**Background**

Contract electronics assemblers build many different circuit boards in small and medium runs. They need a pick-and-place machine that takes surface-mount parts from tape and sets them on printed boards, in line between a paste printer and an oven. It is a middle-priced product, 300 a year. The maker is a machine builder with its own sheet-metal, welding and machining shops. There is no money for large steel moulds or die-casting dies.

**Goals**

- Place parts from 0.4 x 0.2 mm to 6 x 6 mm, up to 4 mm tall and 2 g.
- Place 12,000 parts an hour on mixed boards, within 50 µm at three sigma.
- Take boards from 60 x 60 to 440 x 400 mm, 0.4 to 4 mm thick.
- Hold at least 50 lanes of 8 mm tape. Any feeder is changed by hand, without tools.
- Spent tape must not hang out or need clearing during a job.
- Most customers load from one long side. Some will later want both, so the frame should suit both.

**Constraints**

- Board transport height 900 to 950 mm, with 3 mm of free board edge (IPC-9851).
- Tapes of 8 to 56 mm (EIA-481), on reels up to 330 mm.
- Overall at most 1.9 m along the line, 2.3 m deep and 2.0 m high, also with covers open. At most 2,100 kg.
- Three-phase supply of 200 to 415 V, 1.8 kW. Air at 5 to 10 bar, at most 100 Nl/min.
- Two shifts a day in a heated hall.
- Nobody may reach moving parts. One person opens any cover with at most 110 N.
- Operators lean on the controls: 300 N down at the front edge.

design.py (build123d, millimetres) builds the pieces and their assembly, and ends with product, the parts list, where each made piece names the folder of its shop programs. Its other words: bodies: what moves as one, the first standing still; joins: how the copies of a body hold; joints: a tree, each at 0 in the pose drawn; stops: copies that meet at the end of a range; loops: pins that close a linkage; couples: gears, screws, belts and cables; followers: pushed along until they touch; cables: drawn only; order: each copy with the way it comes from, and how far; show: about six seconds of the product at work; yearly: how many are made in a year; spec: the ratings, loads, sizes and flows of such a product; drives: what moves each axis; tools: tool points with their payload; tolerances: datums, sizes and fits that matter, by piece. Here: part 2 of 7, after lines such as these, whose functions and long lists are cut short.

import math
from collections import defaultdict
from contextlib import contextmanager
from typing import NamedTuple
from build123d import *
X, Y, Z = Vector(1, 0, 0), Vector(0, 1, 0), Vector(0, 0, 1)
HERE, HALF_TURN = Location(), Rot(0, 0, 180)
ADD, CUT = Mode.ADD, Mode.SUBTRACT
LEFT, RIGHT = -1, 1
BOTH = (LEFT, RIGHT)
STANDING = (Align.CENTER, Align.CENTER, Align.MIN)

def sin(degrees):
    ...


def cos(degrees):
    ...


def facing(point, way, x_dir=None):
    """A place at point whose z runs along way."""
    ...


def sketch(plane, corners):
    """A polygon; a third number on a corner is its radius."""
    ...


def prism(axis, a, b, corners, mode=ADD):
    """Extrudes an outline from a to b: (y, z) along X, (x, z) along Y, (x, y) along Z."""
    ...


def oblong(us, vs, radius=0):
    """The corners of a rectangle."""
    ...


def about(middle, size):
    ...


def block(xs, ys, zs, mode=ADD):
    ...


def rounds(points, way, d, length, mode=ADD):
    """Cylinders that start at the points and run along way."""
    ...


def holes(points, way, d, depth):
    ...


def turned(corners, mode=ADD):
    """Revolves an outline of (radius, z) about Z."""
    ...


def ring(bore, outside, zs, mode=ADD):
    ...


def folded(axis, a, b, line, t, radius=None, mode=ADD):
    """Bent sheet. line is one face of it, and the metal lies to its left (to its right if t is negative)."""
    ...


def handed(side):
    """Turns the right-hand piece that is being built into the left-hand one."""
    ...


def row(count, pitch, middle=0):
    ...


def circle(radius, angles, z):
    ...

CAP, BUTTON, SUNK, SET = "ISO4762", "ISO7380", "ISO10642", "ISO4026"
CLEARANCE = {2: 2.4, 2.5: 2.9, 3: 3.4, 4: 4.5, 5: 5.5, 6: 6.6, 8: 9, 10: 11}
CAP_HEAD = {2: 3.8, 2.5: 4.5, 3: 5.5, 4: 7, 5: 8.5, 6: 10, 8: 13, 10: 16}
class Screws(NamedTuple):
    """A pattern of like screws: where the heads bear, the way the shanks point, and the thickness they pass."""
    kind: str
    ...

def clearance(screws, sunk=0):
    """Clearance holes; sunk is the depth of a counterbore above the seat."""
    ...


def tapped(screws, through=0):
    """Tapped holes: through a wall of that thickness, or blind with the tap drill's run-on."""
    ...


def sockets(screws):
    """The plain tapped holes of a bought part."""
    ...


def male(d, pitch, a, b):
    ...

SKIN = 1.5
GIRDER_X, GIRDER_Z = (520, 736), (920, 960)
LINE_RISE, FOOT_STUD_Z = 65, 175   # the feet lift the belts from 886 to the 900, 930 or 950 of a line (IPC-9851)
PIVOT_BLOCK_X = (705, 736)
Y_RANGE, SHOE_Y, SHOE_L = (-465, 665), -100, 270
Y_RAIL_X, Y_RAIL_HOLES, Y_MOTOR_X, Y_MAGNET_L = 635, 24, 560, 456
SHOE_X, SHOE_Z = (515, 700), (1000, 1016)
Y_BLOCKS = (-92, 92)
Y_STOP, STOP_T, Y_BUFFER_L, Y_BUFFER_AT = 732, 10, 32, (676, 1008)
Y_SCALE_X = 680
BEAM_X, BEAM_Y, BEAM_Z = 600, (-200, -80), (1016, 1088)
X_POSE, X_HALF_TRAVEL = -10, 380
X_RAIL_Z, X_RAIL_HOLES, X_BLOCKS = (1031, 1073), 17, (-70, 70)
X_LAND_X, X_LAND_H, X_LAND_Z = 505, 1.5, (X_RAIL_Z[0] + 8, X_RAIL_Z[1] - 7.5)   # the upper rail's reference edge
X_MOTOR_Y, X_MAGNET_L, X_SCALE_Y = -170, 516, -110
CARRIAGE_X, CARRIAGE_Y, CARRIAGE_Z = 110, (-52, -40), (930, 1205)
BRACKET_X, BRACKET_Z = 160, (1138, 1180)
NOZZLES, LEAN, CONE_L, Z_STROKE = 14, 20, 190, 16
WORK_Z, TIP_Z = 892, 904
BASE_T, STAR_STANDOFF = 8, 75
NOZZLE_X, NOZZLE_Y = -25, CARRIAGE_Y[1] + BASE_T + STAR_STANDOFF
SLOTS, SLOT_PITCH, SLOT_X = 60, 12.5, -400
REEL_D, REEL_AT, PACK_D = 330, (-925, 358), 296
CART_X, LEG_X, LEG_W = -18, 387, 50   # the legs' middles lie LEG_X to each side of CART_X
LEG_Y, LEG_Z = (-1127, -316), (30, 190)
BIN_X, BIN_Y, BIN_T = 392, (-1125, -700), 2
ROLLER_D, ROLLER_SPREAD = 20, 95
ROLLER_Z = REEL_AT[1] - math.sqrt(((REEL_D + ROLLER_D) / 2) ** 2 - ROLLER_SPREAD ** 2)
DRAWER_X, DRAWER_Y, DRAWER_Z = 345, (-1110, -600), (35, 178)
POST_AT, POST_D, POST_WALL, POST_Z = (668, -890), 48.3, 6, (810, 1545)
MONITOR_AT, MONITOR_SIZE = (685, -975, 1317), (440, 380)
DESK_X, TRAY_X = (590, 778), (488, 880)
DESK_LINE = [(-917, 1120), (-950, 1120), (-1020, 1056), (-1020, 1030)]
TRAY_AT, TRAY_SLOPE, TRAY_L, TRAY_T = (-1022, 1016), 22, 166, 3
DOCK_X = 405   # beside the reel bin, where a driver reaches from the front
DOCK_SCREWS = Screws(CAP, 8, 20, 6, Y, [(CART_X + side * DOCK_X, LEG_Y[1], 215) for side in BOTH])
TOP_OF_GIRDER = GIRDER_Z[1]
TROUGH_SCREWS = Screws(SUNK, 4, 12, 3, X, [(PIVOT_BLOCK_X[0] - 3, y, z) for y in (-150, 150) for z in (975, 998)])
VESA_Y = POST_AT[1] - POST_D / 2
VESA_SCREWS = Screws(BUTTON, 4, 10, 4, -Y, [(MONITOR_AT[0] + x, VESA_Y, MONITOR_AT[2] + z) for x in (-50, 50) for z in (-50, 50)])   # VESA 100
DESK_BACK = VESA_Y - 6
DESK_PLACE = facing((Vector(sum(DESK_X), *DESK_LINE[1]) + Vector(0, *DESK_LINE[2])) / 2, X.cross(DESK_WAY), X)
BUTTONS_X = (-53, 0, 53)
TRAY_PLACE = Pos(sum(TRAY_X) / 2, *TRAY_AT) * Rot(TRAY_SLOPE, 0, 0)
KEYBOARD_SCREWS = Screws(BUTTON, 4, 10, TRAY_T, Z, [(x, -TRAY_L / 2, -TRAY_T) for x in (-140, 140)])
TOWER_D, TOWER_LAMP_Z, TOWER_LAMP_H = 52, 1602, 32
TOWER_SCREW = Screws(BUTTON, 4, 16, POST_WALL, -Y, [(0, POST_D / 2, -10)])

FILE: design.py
def make_monitor():
    x, y, z = MONITOR_AT
    xs, zs = about(x, MONITOR_SIZE[0]), about(z, MONITOR_SIZE[1])
    with BuildPart() as part:
        prism(Y, y, y + 20, oblong(xs, zs, 5))
        loft([sketch(Plane.XZ.offset(-y - depth), oblong(about(x, MONITOR_SIZE[0] - less), about(z, MONITOR_SIZE[1] - less), 25)) for depth, less in ((20, 10), (48, 50))])
        block(about(x, 130), (y + 48, VESA_Y - 4), about(z, 130))
        block(about(x + 4, 360), (y, y + 4), (zs[1] - 318, zs[1] - 31), CUT)
        block(xs, (y, y + 1), about(zs[0] + 37, 1.5), CUT)
        rounds([(x + across, y, zs[0] + 23) for across in (*row(5, 16, -12), 51)], -Y, 11, 2)
        rounds([(x + 36, y, zs[0] + 23)], -Y, 4, 1)
        sockets(VESA_SCREWS)
    return part.part


def make_monitor_screen():
    x, y, z = MONITOR_AT
    top = z + MONITOR_SIZE[1] / 2
    with BuildPart() as part:
        block(about(x + 4, 360), (y + 2.5, y + 4), (top - 318, top - 31))
    return part.part


def make_desk_back():
    with BuildPart() as part:
        block(DESK_X, (DESK_BACK, VESA_Y), (1000, DESK_LINE[0][1]))
        holes([(POST_AT[0], VESA_Y, 1075)], -Y, 28, VESA_Y - DESK_BACK)
    return part.part


def make_desk_cheek():
    """Closes the button box and runs on as the arm under the keyboard tray."""
    under = lambda along, below=0: tuple((TRAY_PLACE * Pos(0, -along, -TRAY_T - below)).position)[1:]
    with BuildPart() as part:
        prism(X, 0, 3, [(DESK_BACK, 1000), (DESK_BACK, DESK_LINE[0][1]), (*DESK_LINE[1], 3), (*DESK_LINE[2], 3), (DESK_LINE[3][0], under(0)[1]), under(0), under(140), under(140, 10), under(0, 32)])
    return part.part


def make_desk_top():
    with BuildPart() as part:
        folded(X, DESK_X[0] + 3, DESK_X[1] - 3, [(DESK_BACK, DESK_LINE[0][1]), *DESK_LINE[1:]], SKIN)
        holes([(DESK_PLACE * Pos(x, 0, 1)).position for x in BUTTONS_X], -DESK_PLACE.z_axis.direction, 22.4, 4)   # 22 mm panel buttons
    return part.part


def make_keyboard_tray():
    with BuildPart() as part:
        folded(X, *about(0, TRAY_X[1] - TRAY_X[0]), [(0, -TRAY_T), (-TRAY_L, -TRAY_T), (-TRAY_L, 13)], -TRAY_T)
        clearance(KEYBOARD_SCREWS)
    return part.part


def make_keyboard():
    with BuildPart() as part:
        prism(Z, 0, 15, oblong((-193, 193), (-TRAY_L + 6.5, -2), 6))
        with BuildSketch(Plane.XY.offset(15)) as keys:
            with Locations(*[(x + 4 * (k % 3), y) for k, y in enumerate(row(5, 22, -70)) for x in row(14, 19.3, -52)]):
                Rectangle(16, 18)
            with Locations(*[(x, -136) for x in (-176, -155, -134, 3, 24, 45, 66, 87)]):
                Rectangle(17, 18)
            with Locations((-65, -136)):
                Rectangle(112, 18)
        extrude(keys.sketch, 4, dir=Z)
        block((110, 182), (-100, -45), (13.5, 15), CUT)
        block((110, 182), (-122, -105), (15, 16.5))
        sockets(KEYBOARD_SCREWS)
    return part.part


BUTTON_THREAD = male(22, 1, (0, 0, 0), (0, 0, -14))


def make_button_base(height):
    with BuildPart() as part:
        prism(Z, 0, height, oblong(about(0, 33), about(0, 33), 3))
        rounds([(0, 0, 0)], -Z, 22, 14)
        rounds([(0, 0, -14)], -Z, 19, 20)
        holes([(0, 0, height)], -Z, 12.1, 16)
    return part.part


def make_stop_mushroom():
    with BuildPart() as part:
        turned([(0, 4), (6, 4), (6, 20), (17, 20), (20, 46, 5), (0, 48)])
    return part.part


def make_button_key():
    with BuildPart() as part:
        rounds([(0, 0, -7)], Z, 12, 16)
        prism(Z, 9, 11, oblong(about(0, 24), about(0, 24), 2))
    return part.part


def make_button_nut():
    with BuildPart() as part:
        ring(22, 29, (0, 6))
    return part.part


def make_tower_base():
    with BuildPart() as part:
        bore = POST_D / 2 - POST_WALL - 0.3
        turned([(8, -20), (bore - 1, -20), (bore, -18), (bore, 0), (TOWER_D / 2, 0), (TOWER_D / 2, TOWER_LAMP_Z - POST_Z[1]), (8, TOWER_LAMP_Z - POST_Z[1])])
        sockets(TOWER_SCREW)
    return part.part


def make_tower_tier(height):
    with BuildPart() as part:
        turned([(0, 0), (TOWER_D / 2, 0), (TOWER_D / 2, height - 1), (TOWER_D / 2 - 1, height), (0, height)])
    return part.part


# ================================================================ cart: reel bin and waste drawer, drawn about the cart's middle

CART = Pos(CART_X, 0, 0)
LEG_INNER, LEG_WALL, BIN_FRONT_Z, BIN_REAR_Z = LEG_X - LEG_W / 2, 5, 248, 487
CASTOR_SCREWS = Screws(BUTTON, 5, 8, 3, Z, [(0, y, -3) for y in (-28, 28)])
CASTORS_Y = (-1020, -420)
BIN_SCREWS = Screws(BUTTON, 5, 8, BIN_T, -Z, [(BIN_X - 15, y, LEG_Z[1] + BIN_T) for y in (-1080, -750)])
RUNNER_SCREWS = Screws(BUTTON, 4, 8, 4, X, [(LEG_INNER - 4, y, 146) for y in (-1060, -850, -640)])
ROLLERS = [(REEL_AT[0] - ROLLER_SPREAD, ROLLER_Z), (REEL_AT[0] + ROLLER_SPREAD, ROLLER_Z), (BIN_Y[1] - 25, 290)]
ROLLER_SCREWS = Screws(BUTTON, 6, 16, BIN_T, -X, [(BIN_X, y, z) for y, z in ROLLERS])
LIP_Z = 170
RIVETS = [(x, 50) for x in (-318, -294, -168, 0, 168, 294, 318)] + [(side * x, z) for side in BOTH for x, z in ((330, 112), (312, 156))]
PULL_AT, PULL_SIZE = (0, 131), (98, 28)
COMB_X = [SLOT_X - CART_X + k * SLOT_PITCH for k in range(1, SLOTS)]
DIVIDER_SLOTS, DIVIDER_FOOT = (4, 13, 25, 31, 37, 41, 45), 222


def make_cart_leg(side):
    with BuildPart() as part:
        prism(Y, *LEG_Y, oblong(about(LEG_X, LEG_W), LEG_Z, LEG_WALL + 3))
        prism(Y, *LEG_Y, oblong(about(LEG_X, LEG_W - 2 * LEG_WALL), (LEG_Z[0] + LEG_WALL, LEG_Z[1] - LEG_WALL), 3), CUT)
        for screws in (BIN_SCREWS, RUNNER_SCREWS, *[CASTOR_SCREWS.at(Pos(LEG_X, y, LEG_Z[0])) for y in CASTORS_Y]):
            tapped(screws, through=LEG_WALL)
        handed(side)
    return part.part


def make_leg_cap():
    with BuildPart() as part:
        prism(Y, LEG_Y[0] - 3, LEG_Y[0], oblong(about(0, LEG_W), LEG_Z, 3))
    return part.part


def make_dock_plate():
    """Closes a leg's rear end and bolts the cart to the frame; its slot lets the frame rise on its feet"""
    low, half = DOCK_SCREWS.seats[0][2], DOCK_X - LEG_INNER
    with BuildPart() as part:
        prism(Y, LEG_Y[1], LEG_Y[1] + 6, oblong(about(0, 2 * half), (LEG_Z[0], low + LINE_RISE + 20), 5))
        prism(Y, LEG_Y[1], LEG_Y[1] + 6, oblong(about(0, CLEARANCE[8]), (low - 8, low + LINE_RISE + 8), 4), CUT)
    return part.part


def make_cart_tie():
    with BuildPart() as part:
        prism(X, -LEG_INNER, LEG_INNER, oblong(about(-480, 40), about(80, 40), 4))
        prism(X, -LEG_INNER, LEG_INNER, oblong(about(-480, 36), about(80, 36), 2), CUT)
    return part.part


def make_small_reel_bar():
    """Halves the gap between the front bars, so that a 178 mm reel rests above the drawer"""
    with BuildPart() as part:
        rounds([(-LEG_INNER, REEL_AT[0], 181)], X, 12, 2 * LEG_INNER)
    return part.part


def make_castor():
    with BuildPart() as part:
        block(about(0, 36), about(0, 72), (-3, 0))
        prism(X, -15, 15, [(-19, -3), (19, -3), (7, -23), (-7, -23)])
        rounds([(-12, 0, 12 - LEG_Z[0])], X, 24, 24)
        clearance(CASTOR_SCREWS)
    return part.part


def make_bin_side(side):
    xs = (BIN_X - BIN_T, BIN_X)
    with BuildPart() as part:
        prism(X, *xs, [(BIN_Y[0] + BIN_T, 198), (BIN_Y[1], 198), (BIN_Y[1], BIN_REAR_Z, 8), (-1065, 512, 25), (BIN_Y[0] + BIN_T, BIN_FRONT_Z)])
        folded(Y, BIN_Y[0] + 25, BIN_Y[1] - 25, [(BIN_X - 27, LEG_Z[1]), (BIN_X, LEG_Z[1]), (BIN_X, 200)], BIN_T)
        prism(X, *xs, oblong((-980, -860), (450, 478), 13), CUT)   # hand holds
        with BuildSketch(Plane.YZ.offset(xs[0])) as grip:
            with Locations((-1068, 360)):
                SlotOverall(130, 24, rotation=78)
        extrude(grip.sketch, BIN_T, dir=X, mode=CUT)
        clearance(BIN_SCREWS)
        clearance(ROLLER_SCREWS)
        handed(side)
    return part.part


def comb(ys, zs):
    """One notch between each two slots, for the dividers."""
    with Locations(*[(x, sum(ys) / 2, sum(zs) / 2) for x in COMB_X]):
        Box(2, ys[1] - ys[0], zs[1] - zs[0], mode=CUT)


def make_bin_front():
    with BuildPart() as part:
        block((-BIN_X, BIN_X), (BIN_Y[0], BIN_Y[0] + BIN_T), (LEG_Z[1] + 2, BIN_FRONT_Z))
        comb((BIN_Y[0], BIN_Y[0] + BIN_T), (BIN_FRONT_Z - 6, BIN_FRONT_Z))
    return part.part


def make_bin_rear():
    with BuildPart() as part:
        block((-BIN_X, BIN_X), (BIN_Y[1], BIN_Y[1] + BIN_T), (BIN_REAR_Z - 36, BIN_REAR_Z))
        for side in BOTH:
            block((side * BIN_X, side * (BIN_X - 25)), (BIN_Y[1], BIN_Y[1] + BIN_T), (310, BIN_REAR_Z))
        comb((BIN_Y[1], BIN_Y[1] + BIN_T), (BIN_REAR_Z - 6, BIN_REAR_Z))
    return part.part


def make_bin_comb():
    """Holds the dividers' feet"""
    ys = about(-780, BIN_T)
    with BuildPart() as part:
        block((BIN_T - BIN_X, BIN_X - BIN_T), ys, (200, DIVIDER_FOOT + 10))
        comb(ys, (DIVIDER_FOOT - 1, DIVIDER_FOOT + 10))
    return part.part


def make_reel_roller():
    """A fixed bar, on which the reels slip round"""
    with BuildPart() as part:
        rounds([(BIN_T - BIN_X, 0, 0)], X, ROLLER_D, 2 * (BIN_X - BIN_T))
        for side in BOTH:
            tapped(ROLLER_SCREWS._replace(seats=[(BIN_X, 0, 0)]).hand(side))
    return part.part


def make_reel_divider():
    """Hooks into the front and the rear comb."""
    front, rear, low, high = BIN_Y[0], BIN_Y[1] + BIN_T, BIN_FRONT_Z - 6, BIN_REAR_Z - 6
    with BuildPart() as part:
        prism(X, -0.75, 0.75, [(front, low), (front + 2.5, low), (front + 2.5, DIVIDER_FOOT), (-760, DIVIDER_FOOT, 10), (-745, 320, 10), (rear - 2.5, 330), (rear - 2.5, high), (rear + 0.5, high),
                               (rear + 0.5, high - 5), (rear + 5, high - 5), (rear + 5, high + 12, 3), (-1030, high + 12, 50), (front, low + 10)])
    return part.part


def make_drawer_runner(side):
    """A grooved profile in which the drawer's lip slides"""
    x, groove = LEG_INNER, (LIP_Z - SKIN - 0.3, LIP_Z + 0.3)
    with BuildPart() as part:
        prism(Y, DRAWER_Y[0] + SKIN, DRAWER_Y[1], [(x, 138), (x, groove[1] + 4), (x - 12, groove[1] + 4), (x - 12, groove[1]), (x - 3.7, groove[1]), (x - 3.7, groove[0]),
                                                   (x - 12, groove[0]), (x - 12, groove[0] - 4), (x - 4, groove[0] - 4), (x - 4, 138)])
        clearance(RUNNER_SCREWS)
        handed(side)
    return part.part


def make_drawer_tray():
    """Catches the cut tape."""
    front, rear, floor, lip = DRAWER_Y[0] + SKIN, DRAWER_Y[1], DRAWER_Z[0], LEG_INNER - 4
    with BuildPart() as part:
        folded(Y, front + 5, rear - 5, [(-lip, LIP_Z - SKIN), (-DRAWER_X, LIP_Z - SKIN), (-DRAWER_X, floor), (DRAWER_X, floor), (DRAWER_X, LIP_Z - SKIN), (lip, LIP_Z - SKIN)], SKIN)
        folded(X, 5 - DRAWER_X, DRAWER_X - 5, [(front, 66), (front, floor), (rear, floor), (rear, LIP_Z)], SKIN)
        for side in BOTH:
            folded(Z, 98, LIP_Z - 6, [(side * (DRAWER_X - 45), front), (side * DRAWER_X, front), (side * DRAWER_X, front + 10)], side * SKIN)
        holes([(x, front, z) for x, z in RIVETS], Y, 4.1, SKIN)
    return part.part


def make_drawer_front():
    ys = (DRAWER_Y[0], DRAWER_Y[0] + SKIN)
    with BuildPart() as part:
        prism(Y, *ys, oblong(about(0, 2 * DRAWER_X + 14), (DRAWER_Z[0] - 2, DRAWER_Z[1]), 2))
        prism(Y, *ys, oblong(about(PULL_AT[0], PULL_SIZE[0] + 0.4), about(PULL_AT[1], PULL_SIZE[1] + 0.4), 6), CUT)
        holes([(x, ys[0], z) for x, z in RIVETS], Y, 4.1, SKIN)
    return part.part


def make_drawer_trim():
    """Edges the front's sides and foot, with a plate in each upper corner."""
    edge, (low, high), ys = DRAWER_X + 7, DRAWER_Z, (DRAWER_Y[0] - SKIN, DRAWER_Y[0])
    half = [(edge, low - 2, 2), (edge, high, 2), (edge - 66, high), (edge - 66, high - 32, 2), (edge - 30, high - 32), (edge - 30, low + 25)]
    with BuildPart() as part:
        prism(Y, *ys, half + [(-x, *rest) for x, *rest in half[::-1]])
        holes([(x, ys[0], z) for x, z in RIVETS], Y, 4.1, SKIN)
    return part.part


def make_drawer_rivet():
    with BuildPart() as part:
        turned([(0, 2.4), (2.2, 1.7), (3.5, 0), (2, 0), (2, -4.5), (3.5, -4.5), (2.2, -6.2), (0, -6.9)])
    return part.part


def make_drawer_pull():
    x, z = PULL_AT
    with BuildPart() as part:
        prism(Y, DRAWER_Y[0] - 3, DRAWER_Y[0], oblong(about(x, 110), about(z, 38), 10))
        prism(Y, DRAWER_Y[0], DRAWER_Y[0] + 28, oblong(about(x, PULL_SIZE[0]), about(z, PULL_SIZE[1]), 6))
        for side in BOTH:
            edge, behind = z + side * PULL_SIZE[1] / 2, DRAWER_Y[0] + SKIN + 0.1
            prism(X, *about(x, 30), [(behind, edge), (behind, edge + side * 0.6), (behind + 4, edge)])
        prism(Y, DRAWER_Y[0] - 3, DRAWER_Y[0] + 26, oblong(about(x, PULL_SIZE[0] - 4), about(z, PULL_SIZE[1] - 4), 5), CUT)
        block(about(x, PULL_SIZE[0]), (DRAWER_Y[0] - 2.5, DRAWER_Y[0]), (z + PULL_SIZE[1] / 2 - 10, z + PULL_SIZE[1] / 2))   # the fingers hook behind this lip
    return part.part


# ================================================================ gantry

def rail_outline(width, height, play=0):
    half = [(width / 2, 0), (width / 2, 0.35 * height), (0.42 * width, 0.5 * height), (0.42 * width, 0.62 * height), (width / 2, 0.76 * height), (width / 2, height + play)]
    return [(x + play, z) for x, z in half] + [(-x - play, z) for x, z in half[::-1]]


def profile_rail(width, height, length, screws):
    """Runs along y, and stands on z = 0."""
    prism(Y, *about(0, length), rail_outline(width, height))
    holes(screws.along(0), screws.way, CLEARANCE[screws.d], screws.grip)
    holes(screws.along(0), Z, CAP_HEAD[screws.d] + 0.1 * screws.d, height)


def runner_block(rail, size, screws):
    """rail: (width, height); size: (width, length, height over the rail's foot)."""
    prism(Y, *about(0, size[1]), oblong(about(0, size[0]), (0.28 * rail[1], size[2])))
    prism(Y, *about(0, size[1]), rail_outline(*rail, play=0.03), CUT)
    sockets(screws)


Y_RAIL_PLACE = Pos(Y_RAIL_X, 0, GIRDER_Z[1])
RAIL_DOWELS = [(Y_RAIL_X + 14.5, y, GIRDER_Z[1] - 11) for y in row(3, 640)]
Y_RAIL_SCREWS = Screws(CAP, 6, 25, 13, -Z, [(0, y, 13) for y in row(Y_RAIL_HOLES, 60)])
Y_BLOCK_SCREWS = Screws(CAP, 6, 16, 9.5, -Z, [(x, y, 49.5) for x in about(0, 35) for y in about(0, 35)])
Y_MAGNET_SCREWS = Screws(CAP, 5, 16, 8, -Z, [(x, y, 8) for x in (-34, 34) for y in row(4, 112)])
Y_COIL_SCREWS = Screws(CAP, 5, 16, 10, -Z, [(x, y, 10) for x in (-25, 25) for y in (-112, 112)])
Y_COIL_PLACE = Pos(Y_MOTOR_X, SHOE_Y, SHOE_Z[0])
BEAM_SCREWS = Screws(CAP, 8, 20, 6, -Z, [(x, y, BEAM_Z[0] + 6) for x in (542, 580) for y in (-169, -115)])
BEAM_DOWELS = [(561, y, SHOE_Z[1] - 10) for y in (-180, -104)]   # square X to Y
END_BOX_X, END_BOX_Y, END_BOX_TOP = (602, SHOE_X[1]), (SHOE_Y - SHOE_L / 2, SHOE_Y + 120), 1092
END_BOX_SCREWS = Screws(CAP, 6, 80, 69, -Z, [(682, y, SHOE_Z[1] + 69) for y in (END_BOX_Y[0] + 11, END_BOX_Y[1] - 11)])
MAST_SCREWS = Screws(CAP, 6, 20, 8, -Y, [(624, END_BOX_Y[1] + 8, z) for z in (1032, 1076)])
TROUGH_Z, MAST_Z, CHAIN_BORE = 1110, 1300, 21
Y_CHAIN_X, Y_CHAIN_D, X_CHAIN_D = (662, 688), 26, 28   # power and signals have a chain each along Y
TROUGH_CHAIN_Z, TROUGH_CLAMP_Y = TROUGH_Z + 14, (150, 186)
MAST_CLAMP_SCREWS = Screws(CAP, 4, 25, 12, Y, [(sum(Y_CHAIN_X) / 2, END_BOX_Y[1] - 12, z) for z in about(MAST_Z, 38)])
TROUGH_CLAMP_SCREWS = Screws(SUNK, 4, 12, 3, X, [(645, y, TROUGH_Z + 31) for y in (158, 178)])
COIL_LEAD, SCALE_LEAD = (585, SHOE_Y + 65), (Y_SCALE_X, SHOE_Y + 55)
Y_HEAD_PLACE = Pos(Y_SCALE_X, SHOE_Y, SHOE_Z[0])
Y_HEAD_SCREWS = Screws(CAP, 3, 16, 11, -Z, [(0, y, 11) for y in (-12, 12)])
JUNCTION_PLACE = Pos(-650, SHOE_Y - 10, END_BOX_TOP)
JUNCTION_SCREWS = Screws(BUTTON, 4, 8, 2, -Z, [(0, y, 2) for y in (-58, 58)])


def stop_screws(end):
    return Screws(CAP, 8, 30, STOP_T, -Z, [(x, end * (Y_STOP + 40), TOP_OF_GIRDER + STOP_T) for x in (630, 690)])


def make_y_rail():
    with BuildPart() as part:
        profile_rail(23, 22, 60 * Y_RAIL_HOLES + 10, Y_RAIL_SCREWS)
    return part.part


def make_y_block():
    with BuildPart() as part:
        runner_block((23, 22), (48, 84, 40), Y_BLOCK_SCREWS)
    return part.part


def make_magnet_plate(width, length, height, screws):
    with BuildPart() as part:
        Box(width, length, height, align=STANDING)
        clearance(screws, sunk=height)
    return part.part


def make_y_coil():
    with BuildPart() as part:
        block(about(0, 80), about(0, 244), (-25, 0))
        sockets(Y_COIL_SCREWS)
    return part.part


def make_scale(length):
    with BuildPart() as part:
        Box(8, length, 0.25, align=STANDING)
    return part.part


def make_read_head(room, screws):
    """Rides 0.75 above its scale"""
    with BuildPart() as part:
        block(about(0, 16), about(0, 36), (1 - room, 0))
        sockets(screws)
    return part.part


def make_end_stop(end):
    """Carries a Y buffer, which pushes with 7 kN at most (190 MPa); its upright guards the rail's end."""
    face, back = end * Y_STOP, end * (Y_STOP + STOP_T)
    with BuildPart() as part:
        folded(X, 600, 708, [(face, 1000), (face, TOP_OF_GIRDER), (end * (Y_STOP + 62), TOP_OF_GIRDER)], STOP_T * end, 16)
        prism(Y, face, back, [(600, 1000), (708, 1000), (708, 1098, 3), (584, 1098, 22), (584, 1050, 22), (616, 1050), (616, 1020), (600, 1008)])
        clearance(stop_screws(end))
        holes([(Y_BUFFER_AT[0], face, Y_BUFFER_AT[1])], Y * end, 8, STOP_T)   # M8
        holes([(x, face, 1074) for x in (632, 690)], Y * end, 9, STOP_T)
    return part.part


def make_buffer(d, length, thread, thread_l):
    with BuildPart() as part:
        turned([(0, -thread_l), (thread / 2, -thread_l), (thread / 2, 0), (d / 2, 0), (d / 2, length, 3), (0, length)])
    return part.part


def make_shoe(side):
    """Ties two runner blocks and a motor coil to the beam's end."""
    with BuildPart() as part:
        prism(Z, *SHOE_Z, oblong(SHOE_X, about(SHOE_Y, SHOE_L), 5))
        for y in Y_BLOCKS:
            clearance(Y_BLOCK_SCREWS.at(Pos(0, SHOE_Y + y, 0) * Y_RAIL_PLACE), sunk=7)
        clearance(Y_COIL_SCREWS.at(Y_COIL_PLACE), sunk=7)
        tapped(BEAM_SCREWS, through=16)
        tapped(END_BOX_SCREWS, through=16)
        holes([(*COIL_LEAD, SHOE_Z[0]), (*SCALE_LEAD, SHOE_Z[0])], Z, 14, 16)   # motor and encoder leads
        clearance(Y_HEAD_SCREWS.at(Y_HEAD_PLACE), sunk=6)
        holes([(x, y, SHOE_Z[0]) for x, y, _ in BEAM_DOWELS], Z, 5, SHOE_Z[1] - SHOE_Z[0])
        handed(side)
    return part.part


def make_end_box(side):
    """Covers the block screws and the encoder lead that comes up through the shoe."""
    with BuildPart() as part:
        prism(Z, SHOE_Z[1], END_BOX_TOP, oblong(END_BOX_X, END_BOX_Y, 5))
        prism(Z, SHOE_Z[1], END_BOX_TOP - 8, oblong((END_BOX_X[0] + 9, END_BOX_X[1] - 9), (END_BOX_Y[0] + 22, END_BOX_Y[1] - 22), 14), CUT)
        clearance(END_BOX_SCREWS, sunk=8)
        holes([(*SCALE_LEAD, END_BOX_TOP - 8)], Z, 14, 8)
        handed(side)
        tapped(MAST_SCREWS) if side == RIGHT else tapped(JUNCTION_SCREWS.at(JUNCTION_PLACE), through=8)
    return part.part


def make_junction_box():
    with BuildPart() as part:
        prism(Z, 0, 36, oblong(about(0, 66), about(0, 96), 5))
        block(about(0, 24), about(0, 130), (0, 2))
        rounds([(18, -48, 20), (-18, -48, 20)], -Y, 16, 10)
        clearance(JUNCTION_SCREWS)
    return part.part


def make_cable_mast():
    """Takes the moving ends of the Y chains."""
    ys = (END_BOX_Y[1], END_BOX_Y[1] + 8)
    with BuildPart() as part:
        prism(Y, *ys, [(604, SHOE_Z[1]), (644, SHOE_Z[1]), (644, 1272, 12), (710, 1272, 4), (710, 1330, 4), (604, 1330, 4)])
        prism(Y, *ys, oblong((Y_CHAIN_X[0] - 12, Y_CHAIN_X[1] + 12), about(MAST_Z, 24), 8), CUT)
        clearance(MAST_SCREWS)
        tapped(MAST_CLAMP_SCREWS, through=8)
    return part.part


def make_mast_clamp():
    with BuildPart() as part:
        block(about(sum(Y_CHAIN_X) / 2, 56), (END_BOX_Y[1] - 12, END_BOX_Y[1]), about(MAST_Z, 50))
        holes([(x, END_BOX_Y[1], MAST_Z) for x in Y_CHAIN_X], -Y, CHAIN_BORE, 12)
        clearance(MAST_CLAMP_SCREWS)
    return part.part


def make_trough_clamp():
    with BuildPart() as part:
        prism(Y, *TROUGH_CLAMP_Y, [(648, TROUGH_Z + 3), (651, TROUGH_Z), (702, TROUGH_Z), (702, TROUGH_Z + 38), (648, TROUGH_Z + 38)])
        holes([(x, TROUGH_CLAMP_Y[0], TROUGH_CHAIN_Z) for x in Y_CHAIN_X], Y, CHAIN_BORE, 36)
        sockets(TROUGH_CLAMP_SCREWS)
    return part.part


def make_cable_trough():
    """The Y chains unroll in it, above the right shoe."""
    x = PIVOT_BLOCK_X[0]
    with BuildPart() as part:
        folded(Y, -520, 200, [(x, TROUGH_Z - 22), (x, TROUGH_Z), (648, TROUGH_Z), (648, TROUGH_Z + 40)], 3)
        prism(X, x - 3, x, [(200, TROUGH_Z - 22), (-520, TROUGH_Z - 22), (-180, TOP_OF_GIRDER + 4), (200, TOP_OF_GIRDER + 4)])
        clearance(TROUGH_SCREWS)
        clearance(TROUGH_CLAMP_SCREWS)
    return part.part


CARRIAGE = Pos(X_POSE, 0, 0)
X_RAIL_PLACES = [facing((0, BEAM_Y[1], z), Y, Z) for z in X_RAIL_Z]
X_RAIL_SCREWS = Screws(CAP, 4, 16, 9.7, -Z, [(0, y, 9.7) for y in row(X_RAIL_HOLES, 60)])
X_BLOCK_SCREWS = Screws(CAP, 4, 12, 7.5, -Z, [(x, y, 35.5) for x in (-13, 13) for y in (-13, 13)])
X_BLOCK_PLACES = [Pos(x, 0, 0) * place for place in X_RAIL_PLACES for x in X_BLOCKS]
X_MAGNET_SCREWS = Screws(CAP, 4, 12, 5.5, -Z, [(x, y, 5.5) for x in (-19, 19) for y in row(5, 108)])
X_MAGNET_PLACES = [Pos(x, X_MOTOR_Y, BEAM_Z[1]) * Rot(0, 0, 90) for x in row(2, X_MAGNET_L)]
BRACKET_FLOOR = BRACKET_Z[0] + 10
X_COIL_SCREWS = Screws(CAP, 4, 16, 10, -Z, [(x, X_MOTOR_Y, BRACKET_FLOOR) for x in (-100, -37, 37, 100)])
X_HEAD_PLACE = Pos(37, X_SCALE_Y, BRACKET_Z[0]) * Rot(0, 0, 90)
X_HEAD_SCREWS = Screws(CAP, 3, 16, 10, -Z, [(0, y, 10) for y in (-12, 12)])
BRACKET_SCREWS = Screws(CAP, 5, 30, 12, -Y, [(x, CARRIAGE_Y[1], 1160) for x in row(3, 74)])
X_BUFFER_L, X_PAD_T, X_BUFFER_AT = 30, 6, (-47, 1052)
X_LUG_X, X_LUG_L, X_LUG_H = X_HALF_TRAVEL + CARRIAGE_X + X_PAD_T + X_BUFFER_L, 50, 50
X_LUG_SCREWS = Screws(CAP, 6, 60, X_LUG_H - 2, -Y, [(X_LUG_X + x, BEAM_Y[1] + X_LUG_H - 2, z) for x in (9, 41) for z in X_RAIL_Z])
X_PAD_SCREWS = Screws(SUNK, 4, 12, X_PAD_T, -X, [(CARRIAGE_X + X_PAD_T, sum(CARRIAGE_Y) / 2, z) for z in about(X_BUFFER_AT[1], 24)])
X_FLIPPED = Pos(0, 0, 2 * X_BUFFER_AT[1]) * Rot(0, 180, 0)   # the same lug or pad, at the left end
GUTTER_SCREWS = Screws(BUTTON, 4, 8, SKIN, Y, [(x, BEAM_Y[0] - SKIN, 1035) for x in (-450, -150, 150, 450)])
GUTTER_COVER_SCREWS = Screws(BUTTON, 4, 8, SKIN, Y, [(x, BEAM_Y[0] - SKIN, 1083) for x in (100, 460)])
GUTTER_Z, X_CHAIN_Y = 1000, -233
GUTTER_CHAIN_Z, GUTTER_LANES = GUTTER_Z + 16, [(-213.5, 8), (-206, 4)]   # the left Y coil's and encoder's cables as (y, diameter)
GUTTER_CLAMP_SCREWS = Screws(CAP, 4, 50, 44, Y, [(x, BEAM_Y[0] - 44, 1035) for x in (75, 93)])
HEEL_SCREWS = Screws(CAP, 5, 16, 6.5, -Y, [(x, CARRIAGE_Y[0] + 6.5, 1104) for x in row(3, 55)])
CAMERA_SCREWS = Screws(CAP, 4, 16, 7.5, -Y, [(x, CARRIAGE_Y[0] + 7.5, 975) for x in (-18, 18)])
BASE_SCREWS = Screws(CAP, 5, 16, BASE_T, -Y, [(x, CARRIAGE_Y[1] + BASE_T, z) for x in (-92, 92) for z in (1052, 1115)])
BASE_DOWELS = [(x, CARRIAGE_Y[1] - 10, 1115) for x in (-70, 70)]
SHELF_Z = (CARRIAGE_Z[1], CARRIAGE_Z[1] + 4)
SHELF_CHAIN_Z = SHELF_Z[1] + 15
SHELF_CLAMP_SCREWS = Screws(CAP, 4, 40, 30, -Z, [(76, y, SHELF_Z[1] + 30) for y in about(X_CHAIN_Y, 40)])
SHELF_POSTS = [(x, -185) for x in (-74, 74)]
SHELF_SCREWS = Screws(BUTTON, 4, 10, 4, -Z, [(x, y, SHELF_Z[1]) for x, y in [(-74, -46), (74, -46), *SHELF_POSTS]])
HEAD_BOARD_PLACE = Pos(-70, -100, SHELF_Z[1] + 10)
HEAD_BOARD_SIZE, IO_BOARD_SIZE, BOARD_T = (140, 90), (140, 90), 1.6
BOARD_HOLES = [(x, y) for x in (-65, 65) for y in (-40, 40)]
BOARD_PLUGS, PLUG_H = [(x, y) for y in (-35, 35) for x in row(5, 24)], 7
BOARD_SCREWS = Screws(BUTTON, 3, 6, BOARD_T, -Z, [(x, y, BOARD_T) for x, y in BOARD_HOLES])
SPACER_STUDS = Screws(CAP, 3, 6, 0, -Z, [(x, y, -10) for x, y in BOARD_HOLES])
EJECTOR_PLACE, HEAD_DRIVE_PLACE = Pos(130, -105, SHELF_Z[1]), Pos(0, -175, SHELF_Z[1]) * Rot(0, 0, 90)
EJECTOR_SIZE, HEAD_DRIVE_SIZE = (84, 90, 76), (44, 100, 62)
CAMERA_HUB_PLACE, CAMERA_HUB_SIZE = Pos(42, -100, SHELF_Z[1]), (44, 70, 34)


def ear_screws(size, d=5, length=12):
    """The two screws in the ears of a boxed unit."""
    return Screws(BUTTON, d, length, 2, -Z, [(0, end * (size[1] / 2 + 8), 2) for end in BOTH])


def beam_chambers():
    return [oblong(ys, (BEAM_Z[0] + 6, BEAM_Z[1] - 10), 2) for ys in ((BEAM_Y[0] + 6, -144), (-138, BEAM_Y[1] - 12))]


def make_beam():
    """A two-chamber extrusion. Its underside, its top and the rails' seats with their reference edge are milled."""
    with BuildPart() as part:
        block((-BEAM_X, BEAM_X), BEAM_Y, BEAM_Z)
        block((-X_LAND_X, X_LAND_X), (BEAM_Y[1], BEAM_Y[1] + X_LAND_H), X_LAND_Z)
        for chamber in beam_chambers():
            prism(X, -BEAM_X, BEAM_X, chamber, CUT)
        for place in X_RAIL_PLACES:
            tapped(X_RAIL_SCREWS.at(place))
        for place in X_MAGNET_PLACES:
            tapped(X_MAGNET_SCREWS.at(place), through=10)
        for side in BOTH:
            clearance(BEAM_SCREWS.hand(side))
            holes(BEAM_SCREWS.hand(side).along(-50), Z, 15, 20)   # for the driver
            holes([(side * x, y, BEAM_Z[0]) for x, y, _ in BEAM_DOWELS], Z, 5, 6)
            tapped(X_LUG_SCREWS.hand(side), through=12)
        tapped(GUTTER_SCREWS, through=6)
        tapped(GUTTER_CLAMP_SCREWS, through=6)
        tapped(GUTTER_COVER_SCREWS)
    return part.part


def make_x_rail():
    with BuildPart() as part:
        profile_rail(15, 15, 60 * X_RAIL_HOLES - 20, X_RAIL_SCREWS)
    return part.part


def make_x_block():
    with BuildPart() as part:
        runner_block((15, 15), (34, 61.4, 28), X_BLOCK_SCREWS)
    return part.part


def make_buffer_lug():
    with BuildPart() as part:
        block((X_LUG_X, X_LUG_X + X_LUG_L), (BEAM_Y[1], BEAM_Y[1] + X_LUG_H), about(X_BUFFER_AT[1], 60))
        clearance(X_LUG_SCREWS, sunk=2)
        tapped(Screws(CAP, 6, 10, 0, X, [(X_LUG_X, *X_BUFFER_AT)]))
    return part.part


def make_buffer_pad():
    """Takes the X buffer's whole face on the carriage plate's edge"""
    with BuildPart() as part:
        block((CARRIAGE_X, CARRIAGE_X + X_PAD_T), about(X_BUFFER_AT[0], 32), about(X_BUFFER_AT[1], 40))
        clearance(X_PAD_SCREWS)
    return part.part


def make_cable_gutter():
    """The X chain unrolls in it."""
    with BuildPart() as part:
        folded(X, -505, 505, [(BEAM_Y[0] - 50, GUTTER_Z + 14), (BEAM_Y[0] - 50, GUTTER_Z), (BEAM_Y[0], GUTTER_Z), (BEAM_Y[0], 1044)], SKIN)
        clearance(GUTTER_SCREWS)
        clearance(GUTTER_CLAMP_SCREWS)
    return part.part


def make_gutter_clamp():
    front, back, floor = BEAM_Y[0] - 46.5, BEAM_Y[0] - SKIN, GUTTER_Z + SKIN
    with BuildPart() as part:
        prism(X, 66, 102, [(front, floor), (back - 2, floor), (back, floor + 2), (back, 1042), (front, 1042)])
        holes([(66, X_CHAIN_Y, GUTTER_CHAIN_Z)], X, CHAIN_BORE, 36)
        for y, d in GUTTER_LANES:
            holes([(66, y, GUTTER_Z + 7)], X, d, 36)
        clearance(GUTTER_CLAMP_SCREWS, sunk=3)
    return part.part


def make_gutter_cover():
    with BuildPart() as part:
        folded(X, 62, 505, [(BEAM_Y[0] - 48.5, GUTTER_Z + 16), (BEAM_Y[0] - 48.5, 1072), (BEAM_Y[0], 1072), (BEAM_Y[0], 1089)], SKIN)
        clearance(GUTTER_COVER_SCREWS)
    return part.part


def make_carriage_plate():
    with BuildPart() as part:
        half = [(40, CARRIAGE_Z[0], 5), (CARRIAGE_X, 1000, 5), (CARRIAGE_X, CARRIAGE_Z[1], 5)]
        prism(Y, *CARRIAGE_Y, half + [(-x, z, r) for x, z, r in half[::-1]])
        prism(Y, *CARRIAGE_Y, oblong((-40, 40), (1015, 1075), 12), CUT)
        for place in X_BLOCK_PLACES:
            clearance(X_BLOCK_SCREWS.at(place), sunk=5)
        clearance(CAMERA_SCREWS, sunk=5)
        clearance(BRACKET_SCREWS)
        clearance(HEEL_SCREWS, sunk=6)
        tapped(BASE_SCREWS, through=12)
        for side in BOTH:
            tapped(X_PAD_SCREWS.hand(side))
        tapped(SHELF_SCREWS._replace(seats=SHELF_SCREWS.seats[:2]))
        holes([(x, CARRIAGE_Y[0], z) for x, _, z in BASE_DOWELS], Y, 6, 12)
    return part.part


def make_coil_bracket():
    """Reaches over the beam; its heel stands on the upper blocks' reference sides, which sets the gaps of coil and read head against the magnets' 900 N pull."""
    with BuildPart() as part:
        prism(Z, X_RAIL_Z[1] + 17, BRACKET_Z[0], oblong(about(0, 200), (CARRIAGE_Y[0] - 24, CARRIAGE_Y[0])))
        prism(Z, *BRACKET_Z, oblong((-BRACKET_X, BRACKET_X), (BEAM_Y[0] + 4, CARRIAGE_Y[0]), 4))
        for x in row(4, 74):
            prism(Z, BRACKET_FLOOR, BRACKET_Z[1], oblong(about(x, 62), (BEAM_Y[0] - 20, -137), 9), CUT)
            prism(Z, BRACKET_FLOOR, BRACKET_Z[1], oblong(about(x, 62), (-129, CARRIAGE_Y[0] - 12), 9), CUT)
        clearance(X_COIL_SCREWS)
        clearance(X_HEAD_SCREWS.at(X_HEAD_PLACE))
        tapped(BRACKET_SCREWS)
        tapped(HEEL_SCREWS)
        tapped(Screws(CAP, 4, 8, 0, -Z, [(x, y, BRACKET_Z[1]) for x, y in SHELF_POSTS]))
    return part.part


def make_x_coil():
    with BuildPart() as part:
        block(about(0, 240), about(X_MOTOR_Y, 56), (BEAM_Z[1] + 11, BRACKET_Z[0]))
        sockets(X_COIL_SCREWS)
    return part.part


def make_coil_duct():
    with BuildPart() as part:
        prism(Y, *about(X_MOTOR_Y, 56), [(120, BEAM_Z[1] + 11), (146, BEAM_Z[1] + 11, 4), (152, BRACKET_Z[0] - 0.5), (120, BRACKET_Z[0] - 0.5)])
    return part.part


def make_board_camera():
    with BuildPart() as part:
        prism(Z, 950, 995, oblong((-32, 32), (CARRIAGE_Y[0] - 60, CARRIAGE_Y[0]), 3))
        rounds([(0, CARRIAGE_Y[0] - 31, 950)], -Z, 56, 24)
        holes([(0, CARRIAGE_Y[0] - 31, 926)], Z, 40, 14)
        sockets(CAMERA_SCREWS)
    return part.part


def make_board_shelf():
    """Carries the head's electronics and takes the moving end of the X chain."""
    with BuildPart() as part:
        prism(Z, *SHELF_Z, [(-190, -22, 8), (-190, -205, 8), (60, -205, 4), (60, -259, 6), (100, -259, 6), (100, -205, 4), (190, -205, 8), (190, -22, 8)])
        clearance(SHELF_SCREWS)
        for screws in (SPACER_STUDS.at(HEAD_BOARD_PLACE), ear_screws(EJECTOR_SIZE, 4, 8).at(EJECTOR_PLACE), ear_screws(HEAD_DRIVE_SIZE, 4, 8).at(HEAD_DRIVE_PLACE),
                       ear_screws(CAMERA_HUB_SIZE, 4, 8).at(CAMERA_HUB_PLACE), SHELF_CLAMP_SCREWS):
            tapped(screws, through=SHELF_Z[1] - SHELF_Z[0])
    return part.part


def make_shelf_clamp():
    with BuildPart() as part:
        block(about(76, 20), about(X_CHAIN_Y, 50), (SHELF_Z[1], SHELF_Z[1] + 30))
        holes([(66, X_CHAIN_Y, SHELF_CHAIN_Z)], X, CHAIN_BORE, 20)
        clearance(SHELF_CLAMP_SCREWS)
    return part.part


def make_spacer(d, length, stud):
    with BuildPart() as part:
        prism(Z, 0, length, [p[:2] for p in circle(d, range(0, 360, 60), 0)])
        rounds([(0, 0, 0)], -Z, d, stud)
        holes([(0, 0, length)], -Z, d, stud + 1)
    return part.part


def make_control_board(size):
    with BuildPart() as part:
        Box(*size, BOARD_T, align=STANDING)
        holes([(x, y, 0) for x, y in BOARD_HOLES], Z, 3.2, BOARD_T)
    return part.part


def make_boxed_unit(size, screw=5):
    """A unit in a ribbed case with two ears; its plugs sit on the face away from the wall."""
    width, height, depth = size
    with BuildPart() as part:
        prism(Z, 0, depth - 8, oblong(about(0, width), about(0, height), 2))
        block(about(0, min(width, 30)), about(0, height + 32), (0, 2))
        with Locations(*[(0, y, depth - 8) for y in row(3, height / 3.4)]):
            Box(0.5 * width, height / 6, 8, align=STANDING)
        with Locations(*[(side * width / 2, 0, z) for side in BOTH for z in row(4, depth / 6, depth / 2 - 4)]):
            Box(3, 0.7 * height, depth / 14, mode=CUT)
        clearance(ear_screws(size, screw))
    return part.part


# ================================================================ head, drawn from the tip of the upright nozzle

HEAD = Pos(NOZZLE_X, NOZZLE_Y, TIP_Z)   # on the carriage
STAR = Pos(0, 0, CONE_L) * Rot(0, -LEAN, 0)   # the cone's apex, z along the star's shaft
STATIONS = [k * 360 / NOZZLES for k in range(NOZZLES)]
BASE_Y = (-STAR_STANDOFF - BASE_T, -STAR_STANDOFF)
STAR_Z, HOUSING_Z, CAP_TOP, COVER_TOP = (-157, -116), (-102, -22), -12, 12
RACE_Z, FOLLOWER_R, FOLLOWER_D, GROOVE_R, SKIRT_R = -129, 57, 7, 63.5, 72
GROOVE_TOP = RACE_Z + FOLLOWER_D + 0.1
FACET_X, SEGMENT_W = 15, 12   # the rail's seat lies FACET_X inside the nozzle's axis
SEGMENT_RAIL = facing((FACET_X, 0, 51), -X, Y)
SEGMENT_BLOCK = Pos(0, 0, 10) * SEGMENT_RAIL
Z_FACE_X, MOVER_X = -60, (-50, -44)
Z_RAIL, Z_BLOCK = facing((Z_FACE_X, 0, 77), X, Y), facing((Z_FACE_X, 0, 90), X, Y)
Z_MOTOR_Y, WING_Z = (-44, -18), (62, 104)

Z_MOTORS = [Pos(0, y, 0) for y in (0, -sum(Z_MOTOR_Y))]   # one on each side of the rail, in series
JAW_SLOT_TOP = -114
DISC_T, DISC_R, VALVE_Z, VALVE_L, RING_BOARD_D = 9, 32, -161, 12, 78
NOZZLE_L, FLANGE_Z = 10, (4, 5.5)
NOZZLE_BORES = (3.2, 0.6)   # at -0.8 bar they hold 0.64 N and 0.023 N: 2 g and 0.1 g in the Z dip, with a margin
O_RING_R, O_RING_CORD, O_RING_DEPTH = 23, 1.5, 1.15


def at_station(radius, height):
    """(x, z) in the head of a point of the star, at the working station."""
    point = (STAR * Pos(-radius, 0, height)).position
    return point.X, point.Z


def station(angle):
    """Carries a segment from the working station to the one at that angle."""
    return STAR * Rot(0, 0, angle) * STAR.inverse()


def facet_radius(height):
    return (-FACET_X - height * sin(LEAN)) / cos(LEAN)


FOLLOWER_PLACE = STAR * facing((-FOLLOWER_R, 0, RACE_Z + FOLLOWER_D / 2), -X)
HOUSING_SCREWS = Screws(CAP, 4, 12, 3.8, Y, [(x, BASE_Y[1] - 3.8, z) for x in (-20, 20) for z in (-88, -56)])
CAP_SCREWS = Screws(CAP, 3, 20, 13, -Z, circle(36, range(45, 360, 90), CAP_TOP + 3))
SKIRT_SCREWS = Screws(CAP, 3, 10, 4, Z, circle(36, range(45, 360, 90), HOUSING_Z[0] - 4))
RACE_SCREWS = Screws(BUTTON, 3, 8, 3, Z, circle(67.8, (25, 90, 155), RACE_Z - 3))
RACE_FLIPPED = Pos(0, 0, 2 * RACE_Z - 3) * Rot(180, 0, 0)
STAR_SCREWS = Screws(CAP, 3, 25, 20.5, Z, circle(15, (0, 120, 240), STAR_Z[1] - 20.5))
STAR_LEAD = circle(17, (60,), 0)[0]
DISC_SCREWS = Screws(BUTTON, 3, 16, DISC_T + BOARD_T + 0.5, Z, circle(27, [STATIONS[k] + 180 / NOZZLES for k in (0, 5, 9)], STAR_Z[0] - DISC_T - BOARD_T - 0.5))
ENCODER_SCREWS = Screws(CAP, 2, 10, 4, -Z, circle(24, (-15, 15), CAP_TOP + 4))
TRANSMITTER_LEAD, TRANSMITTER_WAY = Vector(0, 23, -100), Vector(0, cos(35), sin(35))
HEAD_LEADS = circle(23, (90,), 0)[0]
SEGMENT_RAIL_SCREWS = Screws(CAP, 2, 5, 1.5, -Z, [(0, y, 1.5) for y in (1, 16)])
SEGMENT_BLOCK_SCREWS = Screws(CAP, 2, 5, 3, -Z, [(x, 0, 9) for x in (-4, 4)])
FOLLOWER_SHIM = 0.3   # frees the bearing's outer ring
FOLLOWER_SCREW = Screws(BUTTON, 3, 8, 3 + FOLLOWER_SHIM, -Z, [(0, 0, 3)])
Z_RAIL_SCREWS = Screws(CAP, 3, 10, 3, -Z, [(0, y, 3) for y in row(4, 20)])
Z_BLOCK_SCREWS = Screws(CAP, 3, 6, 3, -Z, [(x, y, 13) for x in (-7.5, 7.5) for y in (-5, 5)])
JAW_Z, JAW_T, JAW_MOUTH = (38, 53), 8, FOLLOWER_R + 0.3
JAW_SEAT_X, JAW_ROOM = MOVER_X[1] - 1, 0.1   # each jaw's shank sits in a groove of the mover, against the land between the grooves
LOWER_JAW_SCREWS, UPPER_JAW_SCREWS = (Screws(CAP, 2, 10, 5, X, [(MOVER_X[0], y, z) for y in (-3, 3)]) for z in JAW_Z)
Z_PLATE_SCREWS = Screws(CAP, 4, 12, 3.8, Y, [(Z_FACE_X - 6, BASE_Y[1] - 3.8, z) for z in (45, 100)])
Z_PLATE_DOWELS, HOUSING_DOWELS = [(Z_FACE_X - 6, BASE_Y[1], z) for z in (58, 87)], [(0, BASE_Y[1], z) for z in (-92, -40)]
HEAD_DOWELS = Z_PLATE_DOWELS + [tuple((STAR * Pos(pin)).position) for pin in HOUSING_DOWELS]
DOWEL_SLOT = (10, 6.05)   # the carriage's second dowel lies in a slot, so that any head fits any carriage
RAIL_PINS = [(3.5, y, -3.2) for y in (-2, 13)]   # a segment's rail is pressed against them
PART_CAMERA_SCREWS = Screws(CAP, 3, 10, 4, Y, [(x, BASE_Y[1] - 4, 10) for x in (114, 137)])
PART_SENSOR_SCREWS = Screws(CAP, 3, 10, 4, Y, [(x, BASE_Y[1] - 4, 10) for x in (-38, -21)])
RETRACT_AT = (-50, -31, WING_Z[0] - Z_STROKE - 6)


def make_head_base():
    """The whole head comes off with four screws and two dowels."""
    with BuildPart() as part:
        prism(Y, *BASE_Y, [(-75, 1, 6), (146, 1, 6), (146, 40, 10), (127, 90, 10), (127, 224, 6), (-75, 224, 6)])
        prism(Y, *BASE_Y, oblong((-5, 95), (22, 75), 14), CUT)
        for screws in (HOUSING_SCREWS.at(STAR), Z_PLATE_SCREWS, PART_CAMERA_SCREWS, PART_SENSOR_SCREWS):
            clearance(screws, sunk=5)
        clearance(BASE_SCREWS.at(HEAD.inverse()))
        in_hole, in_slot = [(x - NOZZLE_X, BASE_Y[0], z - TIP_Z) for x, _, z in BASE_DOWELS]
        holes([in_hole], Y, 6, BASE_T)
        prism(Y, *BASE_Y, oblong(about(in_slot[0], DOWEL_SLOT[0]), about(in_slot[2], DOWEL_SLOT[1]), 2.5), CUT)
        holes(HEAD_DOWELS, -Y, 5, BASE_T)
    return part.part


def make_dowel(d, length):
    with BuildPart() as part:
        r, lead = d / 2, d / 12
        turned([(0, 0), (r - lead, 0), (r, lead), (r, length - lead), (r - lead, length), (0, length)])
    return part.part


def make_star_housing():
    with BuildPart() as part:
        rounds([(0, 0, HOUSING_Z[0])], Z, 84, HOUSING_Z[1] - HOUSING_Z[0])
        prism(Z, *HOUSING_Z, [(-42, 0), (-30, BASE_Y[1], 3), (30, BASE_Y[1], 3), (42, 0)])
        turned([(0, HOUSING_Z[0]), (30, HOUSING_Z[0]), (30, -100), (16.4, -100), (15.995, -99.6), (15.995, -93), (14.5, -93), (14.5, -90), (27, -90), (27, -86), (30, -86),
                (30, HOUSING_Z[1] - 0.5), (30.5, HOUSING_Z[1]), (0, HOUSING_Z[1])], CUT)
        holes([TRANSMITTER_LEAD - TRANSMITTER_WAY * 4], TRANSMITTER_WAY, 3.5, 32)
        holes(HOUSING_DOWELS, Y, 5, 10)
        for screws in (HOUSING_SCREWS, CAP_SCREWS, SKIRT_SCREWS):
            tapped(screws)
    return part.part


def make_ring(bore, outside, zs):
    with BuildPart() as part:
        ring(bore, outside, zs)
    return part.part


def make_star_shaft():
    """Hollow: the air for the segments comes down its bore. The upper shoulder stands back, so that the nut sets the bearings' preload."""
    top = STAR_Z[1]
    with BuildPart() as part:
        turned([(4, top - 6), (7.49, top - 6), (7.99, top - 5.5), (7.99, top), (22, top), (22, top + 5), (11.8, top + 5), (11.8, -100), (10.004, -100), (10.004, -84.5), (9.5, -84),
                (8.985, -84), (8.985, CAP_TOP - 5.8), (8.5, CAP_TOP - 5.3), (7.5, CAP_TOP - 5.3), (7.5, CAP_TOP + 15.2), (6.7, CAP_TOP + 16), (4, CAP_TOP + 16)])
        tapped(STAR_SCREWS, through=5)
        holes([(*STAR_LEAD[:2], top)], Z, 3.5, 5)
    return part.part


def make_bearing_cap():
    with BuildPart() as part:
        turned([(10.5, HOUSING_Z[1] - 3), (29.49, HOUSING_Z[1] - 3), (29.99, HOUSING_Z[1] - 2.5), (29.99, HOUSING_Z[1]), (40, HOUSING_Z[1]), (40, CAP_TOP), (12.4, CAP_TOP), (11.995, CAP_TOP - 0.4),
                (11.995, CAP_TOP - 5), (10.5, CAP_TOP - 5)])   # 6802 bearing, N7
        clearance(CAP_SCREWS)
        tapped(ENCODER_SCREWS)
        holes([(*HEAD_LEADS[:2], CAP_TOP)], -Z, 7, 13)
    return part.part


def make_encoder_disc():
    with BuildPart() as part:
        turned([(7.51, CAP_TOP), (8.8, CAP_TOP), (8.8, CAP_TOP + 5), (20, CAP_TOP + 5), (20, CAP_TOP + 6), (7.51, CAP_TOP + 6)])
    return part.part


def make_encoder_head():
    with BuildPart() as part:
        block((14, 26.5), (-9.5, 9.5), (CAP_TOP, CAP_TOP + 4))
        clearance(ENCODER_SCREWS)
    return part.part


def make_encoder_cover():
    with BuildPart() as part:
        turned([(29.5, CAP_TOP), (40, CAP_TOP), (40, CAP_TOP + 3), (32.5, CAP_TOP + 3), (32.5, COVER_TOP - 2), (30.5, COVER_TOP), (0, COVER_TOP), (0, COVER_TOP - 6), (29.5, COVER_TOP - 6)])
        clearance(CAP_SCREWS)
        holes([(0, 0, COVER_TOP)], -Z, 10, 6)   # M10 x 1
        holes([(*HEAD_LEADS[:2], COVER_TOP)], -Z, 12, 6)
    return part.part


def make_rotary_union():
    with BuildPart() as part:
        turned([(r, COVER_TOP + z) for r, z in ((2.5, -22), (3.7, -22), (3.98, -21.5), (3.98, -17), (3.6, -17), (3.6, -6), (5, -6), (5, 0), (9, 0), (9, 16), (7, 18), (7, 24), (2.5, 24))])
    return part.part


def make_head_skirt():
    """Its inner step is the raceway's upper flank; the Z jaw reaches in through its slot."""
    top = HOUSING_Z[0]
    with BuildPart() as part:
        turned([(27, -100.3), (29.6, -100.3), (29.99, -100.7), (29.99, top), (52, top), (SKIRT_R, -117), (SKIRT_R, RACE_Z), (GROOVE_R, RACE_Z), (GROOVE_R, GROOVE_TOP),
                (55, GROOVE_TOP), (55, -112), (49, top - 4), (27, top - 4)])
        block((-SKIRT_R, -50), about(0, SEGMENT_W + 1), (RACE_Z, JAW_SLOT_TOP), CUT)
        clearance(SKIRT_SCREWS)
        tapped(RACE_SCREWS)
        tapped(RACE_SCREWS.at(HALF_TURN))
    return part.part


def make_raceway():
    """One of two halves that hold the followers up, except at the working station."""
    with BuildPart() as part:
        ring(2 * FOLLOWER_R - 1, 2 * SKIRT_R + 4, (RACE_Z - 3, RACE_Z))
        block(about(0, 200), (-100, 0.1), (RACE_Z - 3, RACE_Z), CUT)
        block((-100, 0), about(0, SEGMENT_W + 0.8), (RACE_Z - 3, RACE_Z), CUT)
        clearance(RACE_SCREWS)
    return part.part


def make_star():
    """A pyramid with one seat for each segment's rail."""
    with BuildPart() as part:
        corners = [angle + 180 / NOZZLES for angle in STATIONS]
        loft([sketch(Plane.XY.offset(z), [p[:2] for p in circle(facet_radius(z) / cos(180 / NOZZLES), corners, 0)]) for z in STAR_Z])
        holes([(0, 0, STAR_Z[0])], Z, 40, STAR_Z[1] - STAR_SCREWS.grip - STAR_Z[0])
        ring(2 * O_RING_R - 2.1, 2 * O_RING_R + 2.1, (STAR_Z[0], STAR_Z[0] + O_RING_DEPTH), CUT)   # squeezes the O-ring 23%
        holes([(0, 0, STAR_Z[1])], -Z, 16, STAR_SCREWS.grip)
        holes([(*STAR_LEAD[:2], STAR_Z[1])], -Z, 3.5, STAR_SCREWS.grip)
        clearance(STAR_SCREWS)
        tapped(DISC_SCREWS)
        for angle in STATIONS:
            seat = Rot(0, 0, angle) * STAR.inverse() * SEGMENT_RAIL
            tapped(SEGMENT_RAIL_SCREWS.at(seat))
            holes([(seat * Pos(x, y, 0)).position for x, y, _ in RAIL_PINS], -seat.z_axis.direction, 2, 4)
    return part.part


def make_valve_disc():
    """Shuts the star's air room, and shares its 3 bar among the fourteen ejectors."""
    top, bottom = STAR_Z[0], STAR_Z[0] - DISC_T
    with BuildPart() as part:
        turned([(0, bottom), (DISC_R, bottom), (DISC_R, top), (20, top), (20, top - 7), (0, top - 7)])
        for angle in STATIONS:
            holes(circle(19, (angle,), VALVE_Z), Vector(cos(angle), sin(angle)), 3, DISC_R - 18)   # M3
        holes([(0, 0, bottom)], Z, 3.5, 2)
        clearance(DISC_SCREWS)
    return part.part


def make_segment_valve():
    """One segment's own venturi. With its exhaust open the nozzle holds its part; with it shut, a puff of air lets the part go."""
    with BuildPart() as part:
        turned([(0.6, -4), (1.5, -4), (1.5, 0), (3.5, 0), (3.5, VALVE_L - 2), (1, VALVE_L - 2), (1, VALVE_L), (0, VALVE_L), (0, 0), (0.6, 0)])
    return part.part


def make_disc_seal():
    with BuildPart() as part:
        Torus(O_RING_R, O_RING_CORD / 2)
    return part.part


def make_segment_board():
    """Shares the transmitter's 24 V and the CAN bus among the segments; its parts face down."""
    with BuildPart() as part:
        ring(4, RING_BOARD_D, (0, BOARD_T))
        holes([(x, -y, 0) for x, y, _ in DISC_SCREWS.seats], Z, 3.2, BOARD_T)
    return part.part


def make_segment_rail():
    with BuildPart() as part:
        profile_rail(5, 3.6, 40, SEGMENT_RAIL_SCREWS)
    return part.part
